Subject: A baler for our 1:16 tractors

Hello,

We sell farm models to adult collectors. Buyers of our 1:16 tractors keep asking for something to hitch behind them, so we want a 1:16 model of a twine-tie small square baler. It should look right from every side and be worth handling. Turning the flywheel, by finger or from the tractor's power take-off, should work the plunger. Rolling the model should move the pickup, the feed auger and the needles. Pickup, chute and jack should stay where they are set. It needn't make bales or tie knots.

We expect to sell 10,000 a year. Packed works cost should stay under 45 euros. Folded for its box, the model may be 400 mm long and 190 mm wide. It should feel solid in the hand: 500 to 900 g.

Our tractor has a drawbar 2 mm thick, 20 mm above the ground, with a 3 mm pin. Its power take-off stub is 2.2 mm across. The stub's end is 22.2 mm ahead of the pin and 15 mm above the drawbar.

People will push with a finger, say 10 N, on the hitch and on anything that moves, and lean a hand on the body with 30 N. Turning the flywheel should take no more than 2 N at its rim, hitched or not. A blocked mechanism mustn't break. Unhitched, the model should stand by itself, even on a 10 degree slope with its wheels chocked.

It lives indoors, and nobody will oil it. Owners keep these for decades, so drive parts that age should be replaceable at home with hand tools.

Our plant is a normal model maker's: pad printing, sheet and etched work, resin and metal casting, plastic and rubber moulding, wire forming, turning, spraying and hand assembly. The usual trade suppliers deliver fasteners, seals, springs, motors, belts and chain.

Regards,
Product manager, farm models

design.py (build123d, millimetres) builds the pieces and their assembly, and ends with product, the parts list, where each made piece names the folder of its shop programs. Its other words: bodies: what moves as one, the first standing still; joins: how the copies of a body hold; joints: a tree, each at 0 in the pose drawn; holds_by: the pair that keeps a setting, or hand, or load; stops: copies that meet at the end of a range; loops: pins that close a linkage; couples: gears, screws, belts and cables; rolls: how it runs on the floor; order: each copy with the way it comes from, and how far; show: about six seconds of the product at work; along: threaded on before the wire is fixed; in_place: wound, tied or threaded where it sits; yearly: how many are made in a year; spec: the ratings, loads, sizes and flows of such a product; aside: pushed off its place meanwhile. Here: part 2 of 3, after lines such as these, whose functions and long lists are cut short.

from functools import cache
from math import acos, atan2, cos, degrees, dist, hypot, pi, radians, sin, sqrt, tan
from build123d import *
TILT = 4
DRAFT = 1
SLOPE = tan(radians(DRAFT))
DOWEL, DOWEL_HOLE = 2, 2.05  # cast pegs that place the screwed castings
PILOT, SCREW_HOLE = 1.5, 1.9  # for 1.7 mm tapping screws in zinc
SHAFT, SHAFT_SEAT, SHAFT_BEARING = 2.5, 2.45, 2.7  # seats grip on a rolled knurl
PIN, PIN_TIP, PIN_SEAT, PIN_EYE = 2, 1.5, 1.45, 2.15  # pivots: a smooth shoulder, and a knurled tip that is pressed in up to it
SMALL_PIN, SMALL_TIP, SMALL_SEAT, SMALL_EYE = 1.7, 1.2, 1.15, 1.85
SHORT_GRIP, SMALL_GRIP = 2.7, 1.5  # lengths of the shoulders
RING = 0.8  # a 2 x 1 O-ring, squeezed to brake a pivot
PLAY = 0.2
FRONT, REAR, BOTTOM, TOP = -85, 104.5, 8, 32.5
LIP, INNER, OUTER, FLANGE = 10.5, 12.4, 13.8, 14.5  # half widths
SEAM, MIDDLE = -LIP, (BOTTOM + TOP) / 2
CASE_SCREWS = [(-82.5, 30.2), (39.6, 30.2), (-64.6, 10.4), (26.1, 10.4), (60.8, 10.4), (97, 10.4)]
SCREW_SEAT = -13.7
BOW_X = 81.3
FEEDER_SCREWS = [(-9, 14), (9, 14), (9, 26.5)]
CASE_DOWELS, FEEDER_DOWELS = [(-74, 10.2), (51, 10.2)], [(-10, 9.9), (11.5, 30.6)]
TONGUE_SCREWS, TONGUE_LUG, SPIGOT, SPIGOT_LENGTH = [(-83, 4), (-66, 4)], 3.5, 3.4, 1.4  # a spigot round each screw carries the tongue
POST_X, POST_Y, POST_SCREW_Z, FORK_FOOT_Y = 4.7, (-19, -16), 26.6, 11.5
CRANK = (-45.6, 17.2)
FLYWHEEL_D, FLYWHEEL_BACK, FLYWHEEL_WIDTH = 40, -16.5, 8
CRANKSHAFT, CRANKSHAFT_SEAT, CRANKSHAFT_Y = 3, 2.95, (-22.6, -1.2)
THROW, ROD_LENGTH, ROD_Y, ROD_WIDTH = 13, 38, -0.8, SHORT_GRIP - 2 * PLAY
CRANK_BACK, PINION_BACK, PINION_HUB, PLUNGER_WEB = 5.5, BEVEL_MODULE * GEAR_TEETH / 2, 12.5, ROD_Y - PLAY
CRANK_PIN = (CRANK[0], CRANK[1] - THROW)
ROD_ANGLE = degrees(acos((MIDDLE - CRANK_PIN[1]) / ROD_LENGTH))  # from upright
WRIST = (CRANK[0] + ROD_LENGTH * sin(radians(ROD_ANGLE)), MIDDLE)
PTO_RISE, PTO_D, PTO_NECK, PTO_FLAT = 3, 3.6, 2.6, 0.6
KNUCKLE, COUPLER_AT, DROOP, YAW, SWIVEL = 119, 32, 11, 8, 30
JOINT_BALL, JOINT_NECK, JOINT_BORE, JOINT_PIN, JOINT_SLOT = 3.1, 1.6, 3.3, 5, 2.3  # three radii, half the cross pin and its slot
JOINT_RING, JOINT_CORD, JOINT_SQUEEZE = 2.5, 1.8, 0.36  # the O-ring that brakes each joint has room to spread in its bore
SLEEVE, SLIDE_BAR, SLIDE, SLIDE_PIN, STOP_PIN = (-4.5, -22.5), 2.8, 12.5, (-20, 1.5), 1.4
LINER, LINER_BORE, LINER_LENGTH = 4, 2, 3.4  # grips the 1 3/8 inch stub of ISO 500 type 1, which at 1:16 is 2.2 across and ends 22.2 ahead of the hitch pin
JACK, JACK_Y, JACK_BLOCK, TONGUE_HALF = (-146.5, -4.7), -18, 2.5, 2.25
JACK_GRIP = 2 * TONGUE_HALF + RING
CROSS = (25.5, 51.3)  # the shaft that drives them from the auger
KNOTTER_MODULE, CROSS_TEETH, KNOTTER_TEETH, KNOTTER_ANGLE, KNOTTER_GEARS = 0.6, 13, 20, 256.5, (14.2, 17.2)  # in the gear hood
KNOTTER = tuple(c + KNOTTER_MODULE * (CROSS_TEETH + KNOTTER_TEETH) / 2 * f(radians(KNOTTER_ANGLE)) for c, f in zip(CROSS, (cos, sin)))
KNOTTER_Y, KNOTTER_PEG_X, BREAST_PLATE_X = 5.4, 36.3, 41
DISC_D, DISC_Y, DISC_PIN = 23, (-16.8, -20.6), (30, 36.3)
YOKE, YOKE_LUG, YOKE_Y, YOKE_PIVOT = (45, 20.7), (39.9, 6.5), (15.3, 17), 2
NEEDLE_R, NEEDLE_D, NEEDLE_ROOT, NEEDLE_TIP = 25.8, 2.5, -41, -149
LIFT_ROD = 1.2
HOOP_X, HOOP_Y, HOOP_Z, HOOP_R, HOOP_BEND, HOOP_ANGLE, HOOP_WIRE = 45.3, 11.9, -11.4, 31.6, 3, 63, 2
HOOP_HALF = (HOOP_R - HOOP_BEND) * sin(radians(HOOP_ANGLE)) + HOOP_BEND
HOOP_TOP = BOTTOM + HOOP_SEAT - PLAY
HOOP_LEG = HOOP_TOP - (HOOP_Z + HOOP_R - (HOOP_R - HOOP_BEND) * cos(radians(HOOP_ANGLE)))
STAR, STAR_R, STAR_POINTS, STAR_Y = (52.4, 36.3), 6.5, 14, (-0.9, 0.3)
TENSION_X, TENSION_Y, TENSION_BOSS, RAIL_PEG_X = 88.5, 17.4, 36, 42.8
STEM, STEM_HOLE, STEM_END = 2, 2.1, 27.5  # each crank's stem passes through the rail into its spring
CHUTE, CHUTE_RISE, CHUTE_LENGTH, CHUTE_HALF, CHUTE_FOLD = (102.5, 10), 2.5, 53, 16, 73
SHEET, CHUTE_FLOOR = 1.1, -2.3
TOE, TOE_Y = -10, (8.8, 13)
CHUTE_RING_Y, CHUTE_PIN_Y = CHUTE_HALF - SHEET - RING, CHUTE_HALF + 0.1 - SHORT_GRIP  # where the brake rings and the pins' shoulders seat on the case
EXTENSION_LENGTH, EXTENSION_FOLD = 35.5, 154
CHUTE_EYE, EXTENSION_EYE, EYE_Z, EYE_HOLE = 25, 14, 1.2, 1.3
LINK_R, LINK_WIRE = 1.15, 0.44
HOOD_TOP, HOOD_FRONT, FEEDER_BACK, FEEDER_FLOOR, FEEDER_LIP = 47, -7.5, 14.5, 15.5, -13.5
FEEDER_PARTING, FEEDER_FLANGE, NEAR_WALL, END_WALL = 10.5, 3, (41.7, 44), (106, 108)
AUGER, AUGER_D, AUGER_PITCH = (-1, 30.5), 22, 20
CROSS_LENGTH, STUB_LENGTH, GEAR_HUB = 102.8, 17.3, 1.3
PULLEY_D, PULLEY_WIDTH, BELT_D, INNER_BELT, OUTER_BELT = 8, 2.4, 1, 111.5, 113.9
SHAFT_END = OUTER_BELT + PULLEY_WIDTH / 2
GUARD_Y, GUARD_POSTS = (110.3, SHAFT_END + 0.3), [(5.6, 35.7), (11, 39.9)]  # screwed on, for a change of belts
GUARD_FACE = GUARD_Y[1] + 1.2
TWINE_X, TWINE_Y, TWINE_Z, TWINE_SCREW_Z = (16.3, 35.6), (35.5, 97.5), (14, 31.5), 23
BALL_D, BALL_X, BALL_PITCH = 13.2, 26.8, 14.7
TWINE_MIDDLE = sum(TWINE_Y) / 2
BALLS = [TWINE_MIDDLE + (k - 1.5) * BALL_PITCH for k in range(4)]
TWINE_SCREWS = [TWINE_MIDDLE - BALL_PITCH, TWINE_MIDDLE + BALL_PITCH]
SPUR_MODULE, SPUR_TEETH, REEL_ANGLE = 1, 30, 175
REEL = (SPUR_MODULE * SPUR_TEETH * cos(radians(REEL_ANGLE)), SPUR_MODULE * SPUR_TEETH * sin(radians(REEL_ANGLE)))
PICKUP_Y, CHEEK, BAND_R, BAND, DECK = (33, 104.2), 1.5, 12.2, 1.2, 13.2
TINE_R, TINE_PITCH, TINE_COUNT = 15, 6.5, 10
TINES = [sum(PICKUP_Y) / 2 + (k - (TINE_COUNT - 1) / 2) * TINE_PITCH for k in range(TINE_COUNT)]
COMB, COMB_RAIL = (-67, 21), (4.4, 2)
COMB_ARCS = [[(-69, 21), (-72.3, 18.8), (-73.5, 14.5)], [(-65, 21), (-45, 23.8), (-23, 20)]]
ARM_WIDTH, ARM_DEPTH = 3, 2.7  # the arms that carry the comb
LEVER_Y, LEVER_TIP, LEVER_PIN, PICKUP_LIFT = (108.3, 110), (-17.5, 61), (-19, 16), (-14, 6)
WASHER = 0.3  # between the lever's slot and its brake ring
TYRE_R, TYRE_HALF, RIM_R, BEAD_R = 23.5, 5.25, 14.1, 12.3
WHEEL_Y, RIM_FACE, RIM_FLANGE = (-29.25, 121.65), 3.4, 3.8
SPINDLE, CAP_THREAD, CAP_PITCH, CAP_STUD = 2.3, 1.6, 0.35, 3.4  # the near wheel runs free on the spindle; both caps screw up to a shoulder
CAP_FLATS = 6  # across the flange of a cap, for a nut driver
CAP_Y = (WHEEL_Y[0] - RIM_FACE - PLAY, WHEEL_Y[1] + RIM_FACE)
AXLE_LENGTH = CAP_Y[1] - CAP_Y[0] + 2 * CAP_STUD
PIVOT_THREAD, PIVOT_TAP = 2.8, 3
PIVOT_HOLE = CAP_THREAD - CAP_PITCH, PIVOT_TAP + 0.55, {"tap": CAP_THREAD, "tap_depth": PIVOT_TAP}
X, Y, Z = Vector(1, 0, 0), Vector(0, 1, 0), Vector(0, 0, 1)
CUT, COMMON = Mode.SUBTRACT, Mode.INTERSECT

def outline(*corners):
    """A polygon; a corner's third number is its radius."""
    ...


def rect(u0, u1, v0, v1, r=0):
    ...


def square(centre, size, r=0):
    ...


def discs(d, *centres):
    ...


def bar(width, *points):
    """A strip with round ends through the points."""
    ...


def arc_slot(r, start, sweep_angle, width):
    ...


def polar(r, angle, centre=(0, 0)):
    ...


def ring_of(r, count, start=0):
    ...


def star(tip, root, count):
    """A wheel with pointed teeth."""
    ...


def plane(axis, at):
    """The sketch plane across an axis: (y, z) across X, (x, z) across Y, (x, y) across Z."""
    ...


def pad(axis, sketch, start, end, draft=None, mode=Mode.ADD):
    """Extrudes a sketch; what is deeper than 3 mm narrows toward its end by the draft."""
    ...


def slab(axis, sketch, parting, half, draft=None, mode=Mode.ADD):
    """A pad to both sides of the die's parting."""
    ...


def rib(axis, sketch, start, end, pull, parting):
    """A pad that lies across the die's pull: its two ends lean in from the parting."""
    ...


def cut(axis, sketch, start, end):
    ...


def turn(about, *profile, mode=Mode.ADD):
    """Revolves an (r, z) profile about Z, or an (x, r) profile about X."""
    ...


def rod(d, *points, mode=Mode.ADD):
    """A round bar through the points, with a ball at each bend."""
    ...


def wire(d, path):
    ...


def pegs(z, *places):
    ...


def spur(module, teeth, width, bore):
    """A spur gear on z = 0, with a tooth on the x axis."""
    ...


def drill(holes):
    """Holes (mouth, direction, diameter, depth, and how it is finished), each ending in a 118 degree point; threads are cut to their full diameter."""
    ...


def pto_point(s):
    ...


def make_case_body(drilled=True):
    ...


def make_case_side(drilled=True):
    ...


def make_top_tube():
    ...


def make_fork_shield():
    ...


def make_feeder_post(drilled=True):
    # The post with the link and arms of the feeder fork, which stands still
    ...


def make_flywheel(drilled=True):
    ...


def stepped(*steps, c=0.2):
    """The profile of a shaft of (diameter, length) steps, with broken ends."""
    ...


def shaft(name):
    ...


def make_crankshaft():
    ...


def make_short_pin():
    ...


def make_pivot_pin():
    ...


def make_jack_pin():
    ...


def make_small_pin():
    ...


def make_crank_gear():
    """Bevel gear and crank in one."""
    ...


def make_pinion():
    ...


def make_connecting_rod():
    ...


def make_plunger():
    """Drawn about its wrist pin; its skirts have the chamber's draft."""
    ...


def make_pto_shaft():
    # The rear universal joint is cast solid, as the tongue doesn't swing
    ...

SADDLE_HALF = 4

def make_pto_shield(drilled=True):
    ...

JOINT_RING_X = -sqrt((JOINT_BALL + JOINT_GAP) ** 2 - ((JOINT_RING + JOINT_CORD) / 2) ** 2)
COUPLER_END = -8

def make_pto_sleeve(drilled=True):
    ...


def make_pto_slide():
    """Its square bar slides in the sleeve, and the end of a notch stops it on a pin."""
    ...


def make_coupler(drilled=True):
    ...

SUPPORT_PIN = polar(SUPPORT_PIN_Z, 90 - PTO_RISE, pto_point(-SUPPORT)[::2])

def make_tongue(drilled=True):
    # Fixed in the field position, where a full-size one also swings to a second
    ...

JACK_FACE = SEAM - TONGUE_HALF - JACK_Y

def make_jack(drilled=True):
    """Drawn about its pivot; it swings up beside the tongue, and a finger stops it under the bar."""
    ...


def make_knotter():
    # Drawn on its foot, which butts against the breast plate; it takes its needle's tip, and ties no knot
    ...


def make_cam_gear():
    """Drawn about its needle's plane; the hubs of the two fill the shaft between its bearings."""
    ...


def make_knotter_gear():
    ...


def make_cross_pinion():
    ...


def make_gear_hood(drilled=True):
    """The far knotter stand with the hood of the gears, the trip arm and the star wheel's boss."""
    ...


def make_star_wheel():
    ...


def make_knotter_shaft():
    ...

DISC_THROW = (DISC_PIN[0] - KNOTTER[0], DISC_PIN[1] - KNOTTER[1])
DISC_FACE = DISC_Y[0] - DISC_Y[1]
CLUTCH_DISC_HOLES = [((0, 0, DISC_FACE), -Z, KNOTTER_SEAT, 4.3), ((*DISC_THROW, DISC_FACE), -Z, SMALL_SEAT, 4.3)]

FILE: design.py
def make_clutch_disc(drilled=True):
    r = DISC_D / 2
    with BuildPart() as part:
        turn(Axis.Z, (0, 0), (2.6, 0), (2.7, 1.8), (r - 2.4, 1.8), (r - 2.2, 0.2), (r, 0.2), (r, 2.2, 0.4), (r - 1.3, 2.3), (r - 1.6, 3.3, 0.5), (2.4, 3.3), (2.2, DISC_FACE), (0, DISC_FACE))
        pad(Z, discs(2.8, DISC_THROW), 0.8, DISC_FACE)
        drill(CLUTCH_DISC_HOLES * drilled)
    return part.part


def make_lift_rod():
    with BuildPart() as part:
        slab(Y, bar(1.4, DISC_PIN, YOKE_LUG) + discs(3.5, DISC_PIN, YOKE_LUG), 0, LIFT_ROD / 2)
        slab(Y, bar(2.3, YOKE_LUG, (YOKE_LUG[0] - 2.2, YOKE_LUG[1] + 6.6)), 0, LIFT_ROD / 2)
        cut(Y, discs(SMALL_EYE, DISC_PIN, YOKE_LUG), -1, 1)
    return part.part


CROSSBAR, TENON, TENON_END = polar(NEEDLE_R, NEEDLE_ROOT, YOKE), 2.6, 18
TENON_HEAD = (3.6, 0.8)  # across and high: the far tenon is peened over its arm
YOKE_ARM_HOLES = [((YOKE_LUG[0], DISC_Y[1], YOKE_LUG[1]), Y, SMALL_SEAT, 2.9)]


def yoke_arm(s):
    inside, outside = (s * y for y in YOKE_Y)
    pad(Y, bar(4.8, YOKE, CROSSBAR), inside, outside)
    pad(Y, discs(5.8, CROSSBAR), inside, s * TENON_END)
    cut(Y, square(CROSSBAR, TENON + 0.05), inside, s * TENON_END)
    pad(Y, discs(4, YOKE), inside, s * (FLANGE + PLAY))
    pad(Y, discs(YOKE_PIVOT, YOKE), inside, s * INNER)
    pad(Y, discs(2, YOKE), outside, outside + s * 0.4)


def make_near_yoke_arm(drilled=True):
    with BuildPart() as part:
        yoke_arm(-1)
        pad(Y, outline((47.5, 17), (44.5, 12.5), (38.6, 8), (41, 4.9), (49, 8.5), (57, 9)), -YOKE_Y[0], 0.4 - YOKE_Y[1])
        pad(Y, discs(4, YOKE_LUG), -YOKE_Y[0], DISC_Y[1])
        drill(YOKE_ARM_HOLES * drilled)
    return part.part


def make_far_yoke_arm():
    with BuildPart() as part:
        yoke_arm(1)
    return part.part


def needle_arc(y):
    return plane(Y, y) * Edge.make_three_point_arc(*[polar(NEEDLE_R, a, YOKE) for a in (NEEDLE_ROOT, -90, NEEDLE_TIP)])


def make_needles(peened=True):
    across, high = TENON_HEAD
    tail = high * (across / TENON) ** 2  # the length of tenon that makes the head
    with BuildPart() as part:
        pad(Y, square(CROSSBAR, 3.2), -YOKE_Y[0], YOKE_Y[0], 0)
        pad(Y, square(CROSSBAR, TENON), -TENON_END, TENON_END, 0)
        pad(Y, square(CROSSBAR, across if peened else TENON), TENON_END, TENON_END + (high if peened else tail))
        for y in (-KNOTTER_Y, KNOTTER_Y):
            arc = needle_arc(y)
            wire(NEEDLE_D, arc)
            add(Solid.make_cone(NEEDLE_D / 2, 0.45, 3.5, Plane(arc @ 1, z_dir=arc % 1)))
    return part.part


def make_hoop():
    """Needle guard of steel wire, drawn about its lowest point."""
    top = HOOP_TOP - HOOP_Z
    with BuildPart() as part:
        with BuildLine(Plane.XZ) as path:
            Line((-HOOP_HALF, top), (-HOOP_HALF, top - HOOP_LEG))
            at, heading = (-HOOP_HALF, top - HOOP_LEG), -90
            for r, angle in [(HOOP_BEND, 90 - HOOP_ANGLE), (HOOP_R, 2 * HOOP_ANGLE), (HOOP_BEND, 90 - HOOP_ANGLE)]:
                centre = polar(r, heading + 90, at)
                CenterArc(centre, r, heading - 90, angle)
                heading += angle
                at = polar(r, heading - 90, centre)
            Line(at, (HOOP_HALF, top))
        wire(HOOP_WIRE, path.wire())
    return part.part


# Tension rails and chute

TENSION_HOLES = [(TENSION_X, -TENSION_Y), (TENSION_X, TENSION_Y)]


def channel(x0, x1, z0, z1):
    pad(X, outline((-4.4, z0), (4.4, z0), (4.5, z1), (3.3, z1), (3.2, z0 + 1.1, 0.4), (-3.2, z0 + 1.1, 0.4), (-3.3, z1), (-4.5, z1)), x0, x1, 0)


def make_upper_rail():
    front, floor = 45.1, 28.3
    web = rect(-4, 4, floor + 1, TOP)
    with BuildPart() as part:
        channel(front, REAR, floor, TOP)
        pad(Z, rect(BREAST_PLATE_X, front + 1, -10, 10, 0.5), TOP, TOP + 1.3)
        pad(Z, bar(4.4, *TENSION_HOLES), TOP, TOP + 1.8, DRAFT)
        pad(Z, discs(4, *TENSION_HOLES), TOP + 1.8, TENSION_BOSS, DRAFT)
        rib(X, web + outline((-FLANGE, TOP), (FLANGE, TOP), (10, 37.3, 3), (-10, 37.3, 3)), BOW_X - 1.1, BOW_X + 1.1, Z, floor)
        rib(X, web, TENSION_X - 2.4, TENSION_X + 2.4, Z, floor)
        pad(X, web, front, front + 1)
        pad(Z, discs(STEM_HOLE + 0.08, *TENSION_HOLES), TENSION_BOSS, TOP, mode=CUT)
        pegs(TOP, (RAIL_PEG_X, 0))
    return part.part


def make_lower_rail():
    with BuildPart() as part:
        channel(70, CHUTE[0], BOTTOM - 1.1, 11.2)
        pad(Z, bar(4.4, *TENSION_HOLES), BOTTOM, BOTTOM - 2)
        cut(Z, discs(STEM_HOLE, *TENSION_HOLES), BOTTOM - 2, BOTTOM)
        cut(Y, rect(CASE_SCREWS[-1][0] - 2.15, CASE_SCREWS[-1][0] + 2.15, BOTTOM + 0.2, 12), -5, 5)  # straddles the last screw post
    return part.part


TENSION_SPRING_HOLES = [((0, 0, TOP), -Z, STEM_HOLE, TOP - STEM_END + PLAY)]


def make_tension_spring(drilled=True):
    # A casting with coils, which sets no tension
    coils = [(r, 9 + 1.2 * k + dz) for k in range(16) for r, dz in ((2.15, 0), (2.65, 0.45), (2.65, 0.75))]
    with BuildPart() as part:
        turn(Axis.Z, (0, BOTTOM - 2), (STEM / 2, BOTTOM - 2), (STEM / 2, BOTTOM), (2, BOTTOM), *coils, (1.7, 29), (1.7, TOP), (0, TOP))
        drill(TENSION_SPRING_HOLES * drilled)
    return part.part


def make_tension_crank():
    with BuildPart() as part:
        rod(STEM, (0, 0, STEM_END - TENSION_BOSS), (0, 0, 4.6), (6.5, 0, 4.6))
        rod(3.2, (0, 0, 0), (0, 0, 1))
        rod(3, (6.5, 0, 3.4), (6.5, 0, 7))
    return part.part


CHUTE_HOLES = [((x, s * CHUTE_HALF, z), Y * -s, d, depth) for s in (-1, 1)
               for x, z, d, depth in [(0, 0, PIN_EYE, 1.6), (CHUTE_LENGTH, 0, SMALL_SEAT, 3.2), (CHUTE_EYE, EYE_Z, EYE_HOLE, 1.6)]]
EXTENSION_HALF = CHUTE_HALF + PLAY + SHEET
EXTENSION_HOLES = [((x, s * EXTENSION_HALF, z), Y * -s, d, 1.6) for s in (-1, 1) for x, z, d in [(0, 0, SMALL_EYE), (EXTENSION_EYE, EYE_Z, EYE_HOLE)]]
UNDERSIDE = CHUTE_FLOOR - SHEET


def flange(x0, x1, eye, knuckle):
    return rect(x0, x1, UNDERSIDE + 0.7, 0.3) + discs(knuckle, (0, 0)) + outline((eye - 1.6, 0), (eye + 1.6, 0), (eye + 1.3, EYE_Z + 1.3, 1.1), (eye - 1.3, EYE_Z + 1.3, 1.1))


def make_chute(drilled=True):
    # Drawn about its pivot. Two long toes bear under the case, and two horns carry the folded extension
    rise, front = radians(CHUTE_RISE), -3.5
    horn = polar(-CHUTE_FLOOR, EXTENSION_FOLD - 90, (CHUTE_LENGTH, 0))
    peak = polar(3.5, EXTENSION_FOLD, horn)
    ear = discs(-2 * CHUTE_FLOOR - 0.6, (CHUTE_LENGTH, 0)) + outline((peak[0] - 0.8, UNDERSIDE), (CHUTE_LENGTH, UNDERSIDE), (CHUTE_LENGTH, 0), polar(1, EXTENSION_FOLD, horn), peak)
    with BuildPart() as part:
        pad(Z, rect(front, CHUTE_LENGTH, -CHUTE_HALF, CHUTE_HALF) - rect(front, 4, -TOE_Y[0], TOE_Y[0]), UNDERSIDE, CHUTE_FLOOR)
        for s in (-1, 1):
            rib(Y, flange(front, CHUTE_LENGTH, CHUTE_EYE, 4.5), s * (CHUTE_HALF - SHEET), s * CHUTE_HALF, Z, CHUTE_FLOOR)
            rib(Y, ear, s * (CHUTE_HALF - 2.6), s * CHUTE_HALF, Z, CHUTE_FLOOR)
            inside, outside = (s * y for y in TOE_Y)
            pad(Y, outline((TOE, CHUTE_FLOOR), (TOE, UNDERSIDE), (front, UNDERSIDE - SHEET), (6, UNDERSIDE - SHEET), (16, UNDERSIDE), (16, CHUTE_FLOOR)), inside, outside, 0)
            pad(Z, rect(TOE, TOE + 1.5, s * LIP, outside), CHUTE_FLOOR, (BOTTOM - CHUTE[1] - (TOE + 1.5) * sin(rise)) / cos(rise))
        drill(CHUTE_HOLES * drilled)
    return part.part

def make_extension(drilled=True):
    """Drawn unfolded about its hinge, where its floor butts against the chute's."""
    with BuildPart() as part:
        pad(Z, rect(0, EXTENSION_LENGTH, -EXTENSION_HALF, EXTENSION_HALF), UNDERSIDE, CHUTE_FLOOR)
        fillet(part.edges().filter_by(Axis.X).group_by(Axis.Z)[0], 0.7)
        for s in (-1, 1):
            rib(Y, flange(0, EXTENSION_LENGTH, EXTENSION_EYE, 3.8), s * (EXTENSION_HALF - SHEET), s * EXTENSION_HALF, Z, CHUTE_FLOOR)
        drill(EXTENSION_HOLES * drilled)
    return part.part


# Feeder

def feeder_holes():
    far = [((x, END_WALL[1] + 2.1, z), -Y, SHAFT_BEARING, 4.8) for x, z in [(0, 0), AUGER, CROSS]]
    far += [((LEVER_PIN[0], LEVER_Y[0], LEVER_PIN[1]), -Y, *PIVOT_HOLE)] + [((x, GUARD_Y[1], z), -Y, PILOT, 5.4) for x, z in GUARD_POSTS]
    near = [((x, FLANGE, z), Y, PILOT, 4.4) for x, z in FEEDER_SCREWS] + [((0, FLANGE, 0), Y, SHAFT + 0.6, 3.5), ((AUGER[0], NEAR_WALL[0], AUGER[1]), Y, PIN_EYE, 2.5)]
    return far + near + [((x, FLANGE, z), Y, DOWEL_HOLE, 3.5) for x, z in FEEDER_DOWELS]


FEEDER_HOLES = feeder_holes()


def feeder_room(reach=50):
    """The plan of the room between flange and end wall, which widens away from the die's parting."""
    p, near, far, lean = FEEDER_PARTING, FLANGE + FEEDER_FLANGE, END_WALL[0], reach * SLOPE
    return outline((p - reach, near - lean), (p, near), (p + reach, near), (p + reach, far + lean), (p, far), (p - reach, far + lean))

def make_feeder(drilled=True):
    """Hood, trough and end walls, open to the front; each wall thins away from the die's parting."""
    p, back, lean = FEEDER_PARTING, FEEDER_BACK, lambda x: abs(FEEDER_PARTING - x) * SLOPE
    top, low, near, (inside, end) = HOOD_TOP, FEEDER_FLOOR, NEAR_WALL, END_WALL
    end_wall = outline((HOOD_FRONT, top + 0.7), (back + 0.5, top + 0.7, 4.5), (back + 0.5, 14), (3, -5, 3), (-3, -5, 3), (-8, 9), (-24, 12, 2), (-30, 29, 2))
    flange = outline((FEEDER_LIP, TOP), (back, TOP), (back, 8), (3, -5, 3), (-3, -5, 3), (FEEDER_LIP, 8)) - rect(-10, 6, 19, TOP + 2, 1)
    floor = [(FEEDER_LIP, low + lean(FEEDER_LIP)), (back, low, 4)]
    inner_floor = [(back - 1.5, low + 2.1, 3), (FEEDER_LIP, low + 2.1 - lean(FEEDER_LIP))]
    hood = [(back, top, 4), (HOOD_FRONT, top - lean(HOOD_FRONT)), (HOOD_FRONT, top - 2 + lean(HOOD_FRONT)), (back - 1.5, top - 2, 2.5)]
    with BuildPart() as part:
        pad(Y, end_wall + bar(5.2, (10, 41), CROSS, (12, 29)) + discs(1.4, *[(x, top + 0.7) for x in (-5, 1, 7)]), inside, end, 0)
        pad(Y, flange, FLANGE, FLANGE + FEEDER_FLANGE, 0)
        cut(Z, feeder_room(), -10, 60)
        pad(Y, outline(*floor, (back, TOP), (back - 1.5, TOP), *inner_floor), FLANGE + 1, near[0] + 1, 0)
        rib(Y, outline(*floor, *hood, *inner_floor), near[0], end - 0.5, X, back)
        rib(Y, outline((HOOD_FRONT, top - 0.6), (p, top - 0.6), (back - 1, top - 3), (back - 1, 25), (-6, 25, 2), (-16, 32, 2)), *near, X, back)
        for (_, z), start, stop in [(FEEDER_SCREWS[0], p, FEEDER_LIP + 1.5), (FEEDER_SCREWS[2], back - 0.5, 6.5)]:  # ribs round the screws
            pad(X, rect(FLANGE + 1, FLANGE + 5.8, z - 2, z + 2.6), start, stop)
        pad(Y, discs(3.9, *GUARD_POSTS), end, GUARD_Y[1])
        pad(X, discs(4.4, *[(y, TWINE_SCREW_Z) for y in TWINE_SCREWS]), back, TWINE_X[0] + (TWINE_Z[1] - TWINE_SCREW_Z) * SLOPE)
        pad(X, discs(1.6, (92, 33), (97, 34), (50, 36), (55, 37)), back, back + 1.2)  # bolt heads
        cut(X, discs(SCREW_HOLE, *[(y, TWINE_SCREW_Z) for y in TWINE_SCREWS]), p, back + 3)
        pad(Y, discs(7.4, (0, 0)) + discs(5, LEVER_PIN), end, LEVER_Y[0])
        pad(Y, discs(5, (0, 0), AUGER), end, LEVER_Y[1])
        drill(FEEDER_HOLES * drilled)
    return part.part


AUGER_Y = (NEAR_WALL[1] + PLAY, END_WALL[0] - PLAY)
AUGER_HOLES = [((0, AUGER_Y[0], 0), Y, PIN_SEAT, 3.3), ((0, AUGER_Y[1], 0), -Y, SHAFT_SEAT, AUGER_Y[1] - SHAFT_END + STUB_LENGTH - 0.1)]  # the stub shaft bottoms


def make_auger(drilled=True):
    # The flight is a row of slanted half discs, which draw from a two-part die
    r, thick = AUGER_D / 2, 1.5
    with BuildPart() as part:
        for k in range(6):
            s, y = (-1) ** k, AUGER_Y[0] + 0.05 + k * AUGER_PITCH / 2
            pad(Z, outline((s * r, y), (s * r, y + thick), (-s * r, y + AUGER_PITCH / 2 + thick), (-s * r, y + AUGER_PITCH / 2)), 0, s * r)
        pad(Y, discs(AUGER_D - 0.4, (0, 0)), *AUGER_Y, 0, COMMON)
        pad(Y, discs(5.6, (0, 0)), *AUGER_Y, 0)
        drill(AUGER_HOLES * drilled)
    return part.part


def make_stub_shaft():
    return shaft("stub_shaft")


def make_cross_shaft():
    return shaft("cross_shaft")


SPROCKET_HUB = 4.3
SPROCKET_HOLES = [((0, 0, 0), Z, SHAFT_SEAT, SPROCKET_HUB + 0.5)]


def make_sprocket(drilled=True):
    with BuildPart() as part:
        pad(Z, star(6.7, 5.6, 24), 0, 1.4)
        pad(Z, discs(5.4, (0, 0)), 1.4, SPROCKET_HUB)
        drill(SPROCKET_HOLES * drilled)
    return part.part


def make_pulley():
    r, half = PULLEY_D / 2, PULLEY_WIDTH / 2
    with BuildPart() as part:
        pad(Z, discs(PULLEY_D + 1.2, (0, 0)) - discs(SHAFT_SEAT, (0, 0)), -half, half)
        turn(Axis.Z, (r + 1, 0.6), (r - BELT_D / 2, 0.55, 0.52), (r - BELT_D / 2, -0.55, 0.52), (r + 1, -0.6), mode=CUT)
    return part.part


def guard_outline(wall):
    """Round the auger's and the cross shaft's wheels."""
    small, large, heading = 6.5 - wall, 8.3 - wall, degrees(atan2(CROSS[1] - AUGER[1], CROSS[0] - AUGER[0]))
    spread = degrees(acos((small - large) / dist(AUGER, CROSS)))
    sides = outline(*[polar(r, heading + s * spread, c) for r, s, c in [(small, 1, AUGER), (small, -1, AUGER), (large, -1, CROSS), (large, 1, CROSS)]])
    return sides + discs(2 * small, AUGER) + discs(2 * large, CROSS)


def make_drive_guard():
    with BuildPart() as part:
        pad(Y, guard_outline(0), GUARD_Y[0], GUARD_FACE)
        pad(Y, guard_outline(1.1), *GUARD_Y, mode=CUT)
        pad(Y, rect(-10, 15, 20, 28.6), GUARD_Y[1] + 2, GUARD_Y[0], mode=CUT)  # way in for the belt from the axle
        cut(Y, discs(SCREW_HOLE, *GUARD_POSTS), GUARD_Y[1], GUARD_FACE)
    return part.part


TWINE_BOX_HOLES = [((TWINE_X[0], y, TWINE_SCREW_Z), X, PILOT, 5.3) for y in TWINE_SCREWS]
TWINE_FLOOR = TWINE_Z[0] + 1.4


def make_twine_box(drilled=True):
    (x0, x1), (y0, y1), (z0, z1) = TWINE_X, TWINE_Y, TWINE_Z
    with BuildPart() as part:
        pad(Z, rect(x0, x1, y0, y1, 3), z1, z0)
        pad(Z, rect(x0 + 1.3, x1 - 1.3, y0 + 1.2, y1 - 1.2, 1.8), z1, TWINE_FLOOR, mode=CUT)
        pad(Z, rect(x0 + 1, x1 - 1, TWINE_MIDDLE - 0.7, TWINE_MIDDLE + 0.7), TWINE_FLOOR, z1, 0.7)
        for y in TWINE_SCREWS:
            pad(Z, rect(x0 + 0.6, x0 + 6.3, y - 1.9, y + 1.9), TWINE_FLOOR, TWINE_SCREW_Z + 2.5)
        pad(Z, discs(BALL_D - 2.5, *[(BALL_X, y) for y in BALLS]), TWINE_FLOOR, TWINE_FLOOR + 1)  # seats
        drill(TWINE_BOX_HOLES * drilled)
    return part.part


def make_twine_ball():
    r, h = BALL_D / 2, TWINE_Z[1] - TWINE_FLOOR + 0.5
    with BuildPart() as part:
        turn(Axis.Z, (r - 1.2, 0), (r, 0), (r - 0.25, h, 1), (4.4, h), (4.1, h - 0.25), (3.8, h), (2, h), (1.4, h - 0.7), (0, h - 0.7), (0, h - 1.7), (r - 1.45, h - 1.3, 0.5))
    return part.part


# Pickup

def band_outline(r):
    """A U round the reel, open to the rear, with the die's draft."""
    x, z = REEL
    return outline((x + DECK, z + r + DECK * SLOPE), (x - r, z + r - r * SLOPE, r - 0.1), (x - r, z - r + r * SLOPE, r - 0.1), (x + DECK, z - r - DECK * SLOPE))


def make_stripper():
    front, end = REEL[0] - BAND_R - 1, REEL[0] + DECK - 2
    with BuildPart() as part:
        pad(Y, band_outline(BAND_R) - band_outline(BAND_R - BAND), *PICKUP_Y, 0)
        for y in TINES:
            cut(Z, outline((front, y - 1.4), (end, y - 1), (end, y + 1), (front, y + 1.4)), REEL[1] - 15, REEL[1] + 15)
    return part.part


REEL_SOCKET = (SHAFT_END + GEAR_HUB - STUB_LENGTH, PICKUP_Y[1] - PLAY)  # the stub shaft bottoms; a fork behind the socket takes the press


def make_reel():
    near, far = PICKUP_Y
    with BuildPart() as part:
        pad(Y, discs(3.4, (0, 0)), near + PLAY, far - PLAY, 0)
        pad(Y, discs(5.4, (0, 0)), REEL_SOCKET[0] - 0.6, REEL_SOCKET[1], 0)
        pad(Y, discs(SHAFT, (0, 0)), near - CHEEK - 0.5, near + PLAY)
        add([Solid.make_cone(0.7, 0.5, TINE_R, Plane((0, y, 0), z_dir=d)) for y in TINES for d in (X, -X, Z, -Z)])
        cut(Y, discs(SHAFT_SEAT, (0, 0)), *REEL_SOCKET)
    return part.part


def comb_rail(play=0):
    return rect(COMB[0] - COMB_RAIL[0] / 2 - play, COMB[0] + COMB_RAIL[0] / 2 + play, COMB[1] - COMB_RAIL[1] / 2 - play, COMB[1] + COMB_RAIL[1] / 2 + play)


def cheek(y, s, sheet, arm):
    """A side of the pickup, which hangs on the axle; s points outward."""
    pad(Y, discs(2 * BAND_R + 1, REEL) + band_outline(BAND_R + 0.2) + bar(7, REEL, (0, 0)) + sheet, y, y + s * CHEEK)
    pad(Y, bar(ARM_WIDTH, *arm) + comb_rail(1.3) - comb_rail(0.05), y + max(s, 0) * CHEEK, y + max(s, 0) * CHEEK - ARM_DEPTH)
    pad(Y, band_outline(BAND_R - BAND - 0.05) - band_outline(BAND_R - BAND - 1.2), y, y - s * 1.5)  # seat of the stripper
    cut(Y, discs(SHAFT_BEARING, (0, 0)), y, y + s * CHEEK)


def make_near_cheek():
    with BuildPart() as part:
        cheek(PICKUP_Y[0], -1, outline((-18, 10), (-18, 24, 1), (-42, 13), (-38, 5)), [(-34, 9.6), (COMB[0] + 3, COMB[1] - 0.8)])
        cut(Y, discs(SHAFT_BEARING, REEL), PICKUP_Y[0], PICKUP_Y[0] - CHEEK)
    return part.part


def lever_slot(width):
    radius, angle = hypot(*LEVER_PIN), degrees(atan2(LEVER_PIN[1], LEVER_PIN[0]))
    return arc_slot(radius, angle + PICKUP_LIFT[0], PICKUP_LIFT[1] - PICKUP_LIFT[0], width)


REEL_BOSS = SHAFT_END - PULLEY_WIDTH - PLAY
FAR_CHEEK_HOLES = [((REEL[0], REEL_BOSS, REEL[1]), -Y, d, depth) for d, depth in [(SHAFT_BEARING, 9), (SHAFT + 0.6, 2.4)]]  # relieved over the knurl


def make_far_cheek(drilled=True):
    y = PICKUP_Y[1]
    with BuildPart() as part:
        sheet = outline((-18, 10), (-18, 29, 1), (-40, 27, 10), (-49.5, 15, 8), (-46, 3, 4), (-35, 0))
        cheek(y, 1, sheet, [(-25, 21), (-29, 31.5), (-46, 31.5), (COMB[0] + 2, COMB[1] + 2)])
        pad(Y, discs(7.4, REEL), y + CHEEK, LEVER_Y[0], DRAFT)
        pad(Y, discs(5.4, REEL), LEVER_Y[0], REEL_BOSS)
        cut(Y, lever_slot(PIN_TIP + 1.3), y + CHEEK, y + CHEEK - 0.5)  # clears the lever's pin
        drill(FAR_CHEEK_HOLES * drilled)
    return part.part


def make_comb():
    rods = [y - TINE_PITCH / 2 for y in TINES] + [TINES[-1] + TINE_PITCH / 2]
    with BuildPart() as part:
        pad(Y, comb_rail(), PICKUP_Y[0] - CHEEK, PICKUP_Y[1] + CHEEK, 0)
        pad(Z, discs(1.4, *[(COMB[0] + 0.8, y) for y in rods]), COMB[1], COMB[1] + 1.7)
        for y in rods:
            for arc in COMB_ARCS:
                wire(1.2, plane(Y, y) * Edge.make_three_point_arc(*arc))
    return part.part


def make_lever():
    """Lifts the pickup; a friction ring holds it, and the ends of its slot stop it."""
    with BuildPart() as part:
        plate = bar(8.4, (0, 0), REEL) + bar(3.4, (0, 0), LEVER_TIP) + outline((0, 0), (-13, 45), (-14.4, 44), (-14.5, 26, 3), (-21, 23, 3), (-27.5, 14, 3), REEL)
        pad(Y, plate - lever_slot(PIN_EYE) - discs(5.2, (0, 0)) - discs(5.55, REEL), *LEVER_Y)
    return part.part


def make_spur_gear():
    with BuildPart() as part:
        spur(SPUR_MODULE, SPUR_TEETH, PULLEY_WIDTH, SHAFT_SEAT)
        pad(Z, discs(5, (0, 0)) - discs(SHAFT_SEAT, (0, 0)), 0, -GEAR_HUB)
    return part.part


# Wheels

def make_axle():
    return shaft("axle")


RIM_HOLES = [((0, 0, RIM_FACE), -Z, SHAFT_SEAT, RIM_FACE + TYRE_HALF + 0.5)]
CAP_TAP = CAP_STUD + 0.55
HUB_CAP_HOLES = [((0, 0, 0), Z, CAP_THREAD - CAP_PITCH, CAP_TAP + 0.55, {"tap": CAP_THREAD, "tap_depth": CAP_TAP})]


def make_rim(drilled=True):
    with BuildPart() as part:
        turn(Axis.Z, (0, -TYRE_HALF), (2.6, -TYRE_HALF), (2.8, 1.8, 0.5), (6.8, 1.2), (8, 0), (11, 0, 0.5), (11.15, -4.6), (BEAD_R, -4.6), (BEAD_R + 0.1, RIM_FLANGE), (RIM_R, RIM_FLANGE),
             (RIM_R, 5, 0.5), (12.9, 5, 0.5), (12.2, 3.8), (10.9, 3.4, 0.5), (10.4, 1.3), (8.6, 1.3), (7.4, 2.7, 1.5), (4.4, RIM_FACE), (0, RIM_FACE))
        for start in range(-20, 340, 90):
            cut(Z, arc_slot(9.5, start + 80, 32, 1), -1, 2)
        pad(Z, discs(1.1, *ring_of(5.2, 6)), 2.6, RIM_FACE + 0.4)
        drill(RIM_HOLES * drilled)
    return part.part


def make_tyre():
    """Its bore is 3% smaller than the rim that it is stretched over."""
    half = [(BEAD_R - 0.3, RIM_FLANGE), (RIM_R + 0.05, RIM_FLANGE), (RIM_R + 0.3, 4.8), (18, TYRE_HALF + 0.1, 12), (TYRE_R - 0.4, 4.7, 2.2), (TYRE_R, 1)]
    with BuildPart() as part:
        turn(Axis.Z, *half, *[(c[0], -c[1], *c[2:]) for c in reversed(half)])
        for z in (-2.7, -0.9, 0.9, 2.7):  # ribbed tread
            turn(Axis.Z, (TYRE_R + 1, z - 0.35), (TYRE_R + 1, z + 0.35), (TYRE_R - 0.8, z + 0.2), (TYRE_R - 0.8, z - 0.2), mode=CUT)
        for s in (-1, 1):  # notches round the shoulders
            cut(Z, discs(1.1, *ring_of(20.3, 44)), s * 4.6, s * 6)
    return part.part


def make_hub_cap(drilled=True):
    with BuildPart() as part:
        turn(Axis.Z, (0, 0), (3.3, 0), (3.2, 1.2, 0.4), (2.5, 1.4), (2.3, 5.6, 1.4), (0, 5.6))
        pad(Z, outline(*ring_of(CAP_FLATS / sqrt(3), 6)), 0, 5.6, DRAFT, COMMON)
        drill(HUB_CAP_HOLES * drilled)
    return part.part


# Bought parts

@cache
def make_screw(length):
    with BuildPart() as part:
        turn(Axis.Z, (0, -length), (0.15, -length), (0.85, 1.4 - length), (0.85, 0), (1.6, 0), (1.6, 1.4, 0.7), (0, 1.4))
        cut(Z, rect(-0.9, 0.9, -0.2, 0.2) + rect(-0.2, 0.2, -0.9, 0.9), 0.6, 1.4)
    return part.part


def make_pin(d, length):
    head, height = {PIN: (3.5, 1.2), STOP_PIN: (2.4, 0.8)}[d]
    with BuildPart() as part:
        with BuildSketch(Plane.XZ):
            with BuildLine():
                TangentArc((0, height), (head / 2, 0), tangent=(1, 0))
                Polyline((head / 2, 0), (d / 2, 0), (d / 2, 0.5 - length), (0.4 * d, -length), (0, -length), (0, height))
            make_face()
        revolve(axis=Axis.Z)
    return part.part


def make_cross_pin():
    with BuildPart() as part:
        turn(Axis.Z, *stepped((PIN, 2 * JOINT_PIN)))
    return part.part


def make_washer():
    with BuildPart() as part:
        pad(Z, discs(5, (0, 0)) - discs(2.2, (0, 0)), 0, WASHER)
    return part.part


def make_coupler_liner():
    with BuildPart() as part:
        pad(X, discs(LINER, (0, 0)) - discs(LINER_BORE, (0, 0)), 0, LINER_LENGTH, 0)
    return part.part


def make_o_ring(bore, cord):
    with BuildPart() as part:
        Torus((bore + cord) / 2, cord / 2)
    return part.part


def make_belt(a, b):
    with BuildPart() as part:
        wire(BELT_D, (plane(Y, 0) * bar(PULLEY_D, a, b)).face().outer_wire())
    return part.part


def make_chain(*points, facing, ring=0):
    """Round links along a path; the first lies across the way it is facing, through its eye, and the last may be a wider ring."""
    path, pitch = Wire.make_polygon(points, close=False), 2 * LINK_R - LINK_WIRE - 0.04
    link, links = Solid.make_torus(LINK_R, LINK_WIRE / 2), []
    for k in range(int(path.length / pitch)):
        a, b = (path @ (n * pitch / path.length) for n in (k, k + 1))
        along = (b - a).normalized()
        facing = (facing - along * facing.dot(along)).normalized()
        links.append(Plane((a + b) / 2, along, along.cross(facing) if k % 2 else facing).location * link)
    if ring:
        links[-1] = links[-1].location * Pos(ring - LINK_R, 0, 0) * Solid.make_torus(ring, LINK_WIRE / 2)
    return Part(links)


# Places

POSE = Pos(0, 0, TYRE_R) * Rot(0, -TILT, 0)
PTO = Pos(*pto_point(0)) * Rot(0, PTO_RISE, 0)
PTO_SLEEVE = PTO * Pos(-KNUCKLE, 0, 0) * Rot(0, 0, -YAW) * Rot(0, -DROOP, 0)
COUPLER = PTO_SLEEVE * Pos(-COUPLER_AT, 0, 0)
CHUTE_PLACE = Pos(CHUTE[0], 0, CHUTE[1]) * Rot(0, -CHUTE_RISE, 0)
EXTENSION_PLACE = CHUTE_PLACE * Pos(CHUTE_LENGTH, 0, 0) * Rot(0, -EXTENSION_FOLD, 0)


def on(centre, y, s=1, angle=0):
    """A round piece at (x, z) and y, its own z along s * y."""
    return POSE * Pos(centre[0], y, centre[1]) * Rot(-90 * s, 0, 0) * Rot(0, 0, angle)


def point(x, y, z, place=Location()):
    return (POSE * place * Pos(x, y, z)).position


def way(x, y, z, place=Location()):
    return point(x, y, z, place) - point(0, 0, 0, place)


def from_eye(x, y, reach, place):
    """The start of a chain: its first link goes round the top of an eye, and it leaves toward the flywheel's side."""
    return [point(x, y - run, EYE_Z + 1, place) for run in (-0.7, reach)]


SHORT_CHAIN = from_eye(CHUTE_EYE, SHEET / 2 - CHUTE_HALF, 2.3, CHUTE_PLACE)
SHORT_CHAIN += [SHORT_CHAIN[-1] - Z * 27.5]
LONG_CHAIN = from_eye(EXTENSION_EYE, SHEET / 2 - EXTENSION_HALF, 4.1, EXTENSION_PLACE)
LONG_CHAIN += [Vector(LONG_CHAIN[-1].X - x, LONG_CHAIN[-1].Y - y, LINK_R + 0.3) for x, y in [(1, 0), (1, 8), (10, 9)]]

FAR_CHAIN = from_eye(CHUTE_EYE, CHUTE_HALF - SHEET / 2, 2.3, CHUTE_PLACE)  # hooked to the chute, not to the extension
FAR_CHAIN += [point(x, y, -0.5, CHUTE_PLACE) for x, y in [(20, 12.5), (10, 10.5), (2.2, 7)]]
FAR_CHAIN += [FAR_CHAIN[-1] - Z * 32]

if __name__ == "__main__":
    screw, long_screw, short_pin, pivot_pin, small_pin = make_screw(6), make_screw(8), make_short_pin(), make_pivot_pin(), make_small_pin()
    rim, tyre, hub_cap, pulley, gear, stub, ring = make_rim(), make_tyre(), make_hub_cap(), make_pulley(), make_spur_gear(), make_stub_shaft(), make_o_ring(2, 1)
    knotter, cam, hoop, spring, crank, ball = make_knotter(), make_cam_gear(), make_hoop(), make_tension_spring(), make_tension_crank(), make_twine_ball()
    cross_pin, joint_ring = make_cross_pin(), make_o_ring(JOINT_RING, JOINT_CORD)
    wheels = list(zip(WHEEL_Y, (-1, 1)))
    lever_head = LEVER_Y[0] + SHORT_GRIP
    assembly = Compound(children=[
        POSE * make_case_body(),  # Case body-1
        POSE * make_case_side(),  # Case side-1
        POSE * make_top_tube(),  # Top tube-1
        POSE * make_fork_shield(),  # Fork shield-1
        POSE * make_feeder_post(),  # Feeder post-1

        on(CRANK, FLYWHEEL_BACK, -1) * make_flywheel(),  # Flywheel-1
        on(CRANK, CRANKSHAFT_Y[0]) * make_crankshaft(),  # Crankshaft-1
        on(CRANK, SEAM) * make_crank_gear(),  # Crank gear-1
        POSE * PTO * Plane((0, 0, 0), Y, -X).location * make_pinion(),  # Pinion-1
        on(CRANK_PIN, ROD_Y + ROD_WIDTH / 2, -1, 90 - ROD_ANGLE) * make_connecting_rod(),  # Connecting rod-1
        POSE * Pos(WRIST[0], 0, WRIST[1]) * make_plunger(),  # Plunger-1
        POSE * PTO * make_pto_shaft(),  # PTO shaft-1
        POSE * PTO * make_pto_shield(),  # PTO shield-1
        POSE * PTO_SLEEVE * make_pto_sleeve(),  # PTO sleeve-1
        POSE * PTO_SLEEVE * make_pto_slide(),  # PTO slide-1
        POSE * COUPLER * make_coupler(),  # Coupler-1
        POSE * COUPLER * Pos(COUPLER_END, 0, 0) * make_coupler_liner(),  # Coupler liner-1
        POSE * make_tongue(),  # Tongue-1
        POSE * Pos(JACK[0], JACK_Y, JACK[1]) * make_jack(),  # Jack-1
        *[POSE * Pos(KNOTTER_PEG_X, y, TOP - (INNER - y) * SLOPE) * Rot(DRAFT, 0, 0) * knotter for y in (-KNOTTER_Y, KNOTTER_Y)],  # Knotter
        *[on(KNOTTER, y) * cam for y in (-KNOTTER_Y, KNOTTER_Y)],  # Cam gear
        on(KNOTTER, KNOTTER_GEARS[1], -1, KNOTTER_ANGLE + 180 / KNOTTER_TEETH) * make_knotter_gear(),  # Knotter gear-1
        on(CROSS, KNOTTER_GEARS[1], -1, KNOTTER_ANGLE) * make_cross_pinion(),  # Cross pinion-1
        POSE * make_gear_hood(),  # Gear hood-1
        on(STAR, STAR_Y[0]) * make_star_wheel(),  # Star wheel-1
        on(KNOTTER, KNOTTER_GEARS[1], -1) * make_knotter_shaft(),  # Knotter shaft-1
        on(KNOTTER, DISC_Y[0], -1) * make_clutch_disc(),  # Clutch disc-1
        POSE * Pos(0, DISC_Y[1] - 0.15 - LIFT_ROD / 2, 0) * make_lift_rod(),  # Lift rod-1
        POSE * make_near_yoke_arm(),  # Near yoke arm-1
        POSE * make_far_yoke_arm(),  # Far yoke arm-1
        POSE * make_needles(),  # Needles-1
        *[POSE * Pos(HOOP_X, y, HOOP_Z) * hoop for y in (-HOOP_Y, HOOP_Y)],  # Hoop
        POSE * make_upper_rail(),  # Upper rail-1
        POSE * make_lower_rail(),  # Lower rail-1
        *[POSE * Pos(x, y, 0) * spring for x, y in TENSION_HOLES],  # Tension spring
        *[POSE * Pos(TENSION_X, s * TENSION_Y, TENSION_BOSS) * Rot(0, 0, -90 * s) * crank for s in (-1, 1)],  # Tension crank
        POSE * CHUTE_PLACE * make_chute(),  # Chute-1
        POSE * EXTENSION_PLACE * make_extension(),  # Extension-1
        POSE * make_feeder(),  # Feeder-1
        POSE * Pos(AUGER[0], 0, AUGER[1]) * make_auger(),  # Auger-1
        *[on(centre, y) * stub for centre, y in [(AUGER, SHAFT_END - STUB_LENGTH), (REEL, REEL_SOCKET[0])]],  # Stub shaft
        on(CROSS, SHAFT_END - CROSS_LENGTH) * make_cross_shaft(),  # Cross shaft-1
        on(CROSS, SHAFT_END - PULLEY_WIDTH, -1) * make_sprocket(),  # Sprocket-1
        *[on(centre, y) * pulley for centre, y in [((0, 0), INNER_BELT), (AUGER, INNER_BELT), (AUGER, OUTER_BELT), (CROSS, OUTER_BELT)]],  # Pulley
        POSE * make_drive_guard(),  # Drive guard-1
        POSE * make_twine_box(),  # Twine box-1
        *[POSE * Pos(BALL_X, y, TWINE_FLOOR) * ball for y in BALLS],  # Twine ball
        POSE * make_stripper(),  # Stripper-1
        POSE * Pos(REEL[0], 0, REEL[1]) * Rot(0, 45, 0) * make_reel(),  # Reel-1
        POSE * make_near_cheek(),  # Near cheek-1
        POSE * make_far_cheek(),  # Far cheek-1
        POSE * make_comb(),  # Comb-1
        POSE * make_lever(),  # Lever-1
        *[on(centre, SHAFT_END, -1, REEL_ANGLE + angle) * gear for centre, angle in [((0, 0), 0), (REEL, 180 / SPUR_TEETH)]],  # Spur gear
        on((0, 0), CAP_Y[0] - CAP_STUD) * make_axle(),  # Axle-1
        *[on((0, 0), y, s) * rim for y, s in wheels],  # Rim
        *[on((0, 0), y, s) * tyre for y, s in wheels],  # Tyre
        *[on((0, 0), y, s) * hub_cap for y, s in zip(CAP_Y, (-1, 1))],  # Hub cap
        *[on(centre, SCREW_SEAT, -1) * long_screw for centre in CASE_SCREWS],  # Long screw
        *[POSE * Pos(FEEDER_BACK - 1.5, y, TWINE_SCREW_Z) * Rot(0, -90, 0) * long_screw for y in TWINE_SCREWS],  # Long screw
        on((POST_X, POST_SCREW_Z), POST_Y[0], -1) * long_screw,  # Long screw-9
        *[on(centre, INNER, -1) * screw for centre in FEEDER_SCREWS],  # Screw
        *[on(centre, GUARD_FACE) * screw for centre in GUARD_POSTS],  # Screw
        *[on(centre, SEAM + TONGUE_LUG) * screw for centre in TONGUE_SCREWS],  # Screw
        on(SUPPORT_PIN, SEAM + SADDLE_HALF) * make_pin(PIN, 8),  # Pin-1
        on(JACK, SEAM - TONGUE_HALF + JACK_GRIP, -1) * make_jack_pin(),  # Jack pin-1
        on(LEVER_PIN, lever_head, -1) * pivot_pin,  # Pivot pin-1
        *[on(CHUTE, s * (CHUTE_PIN_Y + SHORT_GRIP), -s) * pivot_pin for s in (-1, 1)],  # Pivot pin
        *[on(centre, PLUNGER_WEB + SHORT_GRIP, -1) * short_pin for centre in (CRANK_PIN, WRIST)],  # Short pin
        on(AUGER, AUGER_Y[0] - SHORT_GRIP) * short_pin,  # Short pin-3
        *[POSE * place * Pos(0, 0, -JOINT_PIN) * cross_pin for place in (PTO_SLEEVE * Rot(90, 0, 0), COUPLER)],  # Cross pin
        *[POSE * place * Pos(JOINT_RING_X, 0, 0) * Rot(0, 90, 0) * joint_ring for place in (PTO_SLEEVE, COUPLER)],  # Joint ring
        POSE * PTO_SLEEVE * Pos(*SLIDE_PIN, -3) * Rot(180, 0, 0) * make_pin(STOP_PIN, 5),  # Stop pin-1
        *[on(centre, DISC_Y[1] - SMALL_GRIP) * small_pin for centre in (DISC_PIN, YOKE_LUG)],  # Small pin
        on(STAR, STAR_Y[1] + PLAY - SMALL_GRIP) * small_pin,  # Small pin-3
        *[on(polar(CHUTE_LENGTH, CHUTE_RISE, CHUTE), s * (CHUTE_HALF + SMALL_GRIP), -s) * small_pin for s in (-1, 1)],  # Small pin
        on(JACK, SEAM + TONGUE_HALF + RING / 2) * ring,  # Friction ring-1
        on(LEVER_PIN, (LEVER_Y[1] + WASHER + lever_head) / 2) * ring,  # Friction ring-2
        *[on(CHUTE, s * (CHUTE_RING_Y + RING / 2)) * ring for s in (-1, 1)],  # Friction ring
        on(LEVER_PIN, LEVER_Y[1]) * make_washer(),  # Washer-1
        POSE * Pos(0, INNER_BELT, 0) * make_belt((0, 0), AUGER),  # Auger belt-1
        POSE * Pos(0, OUTER_BELT, 0) * make_belt(AUGER, CROSS),  # Shaft belt-1
        Location() * make_chain(*SHORT_CHAIN, facing=X, ring=1.5),  # Short chain-1
        Location() * make_chain(*LONG_CHAIN, facing=way(1, 0, 0, EXTENSION_PLACE)),  # Long chain-1
        Location() * make_chain(*FAR_CHAIN, facing=X),  # Far chain-1
    ])


def made(name, material="zinc", finish="#1f7a2c paint"):
    return {name: {"folder": name.lower().replace(" ", "_"), "material": material, "finish": finish}}


def copies(name, *numbers):
    return [f"{name}-{n}" for n in numbers]


def hinge(name, parent, centre, y, place=Location(), **more):
    return {"name": name, "type": "hinge", "on": parent, "moves": name, "at": point(centre[0], y, centre[1], place), "axis": Y, **more}


def universal(name, parent, place, axis, droop, yaw, brake):
    reach = lambda other: int(degrees(acos(cos(radians(SWIVEL)) / cos(radians(other)))) + 0.1)
    swing = {"tilt": [yaw - reach(droop), yaw + reach(droop)], "lean": [-droop - reach(yaw), reach(yaw) - droop], "turn": [-2, 2]}
    return {"name": name, "type": "ball", "on": parent, "moves": name, "at": point(0, 0, 0, place), "axis": axis, "range": swing, "holds_by": brake}


def put(names, direction, travel):
    return {"put": [names] if isinstance(names, str) else names, "from": direction, "travel": travel}


def group(name, first, *steps):
    return {"group": name, "steps": [{"put": [first]}, *steps]}


CASTINGS = ["Case body", "Case side", "Top tube", "Fork shield", "Feeder post", "Flywheel", "PTO shaft", "PTO shield", "PTO sleeve", "PTO slide", "Coupler", "Tongue", "Jack", "Knotter",
            "Gear hood", "Star wheel", "Clutch disc", "Lift rod", "Near yoke arm", "Far yoke arm", "Needles", "Upper rail", "Lower rail", "Tension spring", "Tension crank", "Chute",
            "Extension", "Feeder", "Auger", "Sprocket", "Drive guard", "Twine box", "Near cheek", "Far cheek", "Lever", "Hub cap", "Connecting rod"]
GREEN, WIRE = "#1f7a2c plastic", "cold-heading steel C10C"
PIECES = {}
for entry in [*map(made, CASTINGS), made("Rim", finish="#f2c811 paint"), made("Tyre", "rubber NR", "black rubber"), made("Twine ball", "ABS", "#f0b62a plastic"),
              *[made(name, "ABS", GREEN) for name in ("Stripper", "Comb")], *[made(name, "acetal (POM)", GREEN) for name in ("Crank gear", "Plunger", "Pulley", "Spur gear", "Reel", "Cam gear", "Knotter gear", "Cross pinion")],
              made("Pinion", finish="zinc"), *[made(name, WIRE, "zinc steel") for name in ("Crankshaft", "Stub shaft", "Axle", "Pivot pin", "Jack pin")],
              *[made(name, WIRE) for name in ("Knotter shaft", "Cross shaft", "Short pin", "Small pin")], made("Hoop", "mild steel S235")]:
    PIECES |= entry
PIECES["Needles"]["set"] = True
PIECES["Axle"]["threads"] = [{"male": True, "d": CAP_THREAD, "pitch": CAP_PITCH, "from": [0, 0, z], "to": [0, 0, z + CAP_STUD - CAP_PITCH]} for z in (0, AXLE_LENGTH - CAP_STUD + CAP_PITCH)]
PIECES["Hub cap"]["threads"] = [{"male": False, "d": CAP_THREAD, "pitch": CAP_PITCH, "from": [0, 0, 0], "to": [0, 0, CAP_TAP]}]
for name, grip in [("Pivot pin", SHORT_GRIP), ("Jack pin", JACK_GRIP)]:
    PIECES[name]["threads"] = [{"male": True, "d": CAP_THREAD, "pitch": CAP_PITCH, "from": [0, 0, grip + CAP_PITCH], "to": [0, 0, grip + PIVOT_THREAD]}]
for name, (x, z), start, end in [("Jack", (0, 0), JACK_FACE, JACK_FACE - PIVOT_TAP), ("Feeder", LEVER_PIN, LEVER_Y[0], END_WALL[0] + 0.5),
                                 ("Case body", CHUTE, CHUTE_PIN_Y, LIP), ("Case side", CHUTE, -CHUTE_PIN_Y, -LIP)]:
    PIECES[name]["threads"] = [{"male": False, "d": CAP_THREAD, "pitch": CAP_PITCH, "from": [x, start, z], "to": [x, end, z]}]
for name, length in [("Screw", 6), ("Long screw", 8)]:
    PIECES[name] = {"bought": f"TAPPING 1.7x{length}", "finish": "blackened steel"}
for name, size, grams in [("Pin", "2 x 8", 0.25), ("Stop pin", "1.4 x 5", 0.08)]:
    PIECES[name] = {"bought": f"grooved pin {size}, round head, steel, ISO 8746", "material": "mild steel", "finish": "#1f7a2c paint", "grams": grams}
for name, length in [("Auger belt", 80), ("Shaft belt", 86)]:
    PIECES[name] = {"bought": f"round drive belt 1 mm, endless, {length} long", "material": "polyurethane", "finish": "black rubber", "grams": 0.1, "flexible": True}
for name, points in [("Short chain", SHORT_CHAIN), ("Long chain", LONG_CHAIN), ("Far chain", FAR_CHAIN)]:
    length = round(Wire.make_polygon(points, close=False).length)
    PIECES[name] = {"bought": f"jewellery cable chain, 2.7 mm round links, cut {length} long", "material": "brass", "finish": "blackened steel", "grams": length / 200}
PIECES["Cross pin"] = {"bought": f"ISO2338 {PIN}x{2 * JOINT_PIN}", "finish": "#1f7a2c paint"}
PIECES["Washer"] = {"bought": "ISO7089 M2"}
PIECES["Coupler liner"] = {"bought": f"rubber tube {LINER_BORE} x {LINER}, cut {LINER_LENGTH} long", "material": "rubber NBR", "finish": "black rubber", "grams": 0.04}
PIECES["Joint ring"] = {"bought": f"ORING {JOINT_RING}x{JOINT_CORD}", "material": "rubber NBR"}
PIECES["Friction ring"] = {"bought": "ORING 2x1", "material": "rubber NBR"}

UP, AFT, SHAFT_UP, SHAFT_AFT = way(0, 0, 1), way(1, 0, 0), way(0, 0, 1, PTO), way(1, 0, 0, PTO)
SLEEVE_UP, SLEEVE_AFT = way(0, 0, 1, PTO_SLEEVE), way(1, 0, 0, PTO_SLEEVE)
EXTENSION_HINGE = polar(CHUTE_LENGTH, CHUTE_RISE, CHUTE)

product = {
    "name": "Die-cast 1:16 square baler",
    "yearly": 10000,
    "pieces": PIECES,
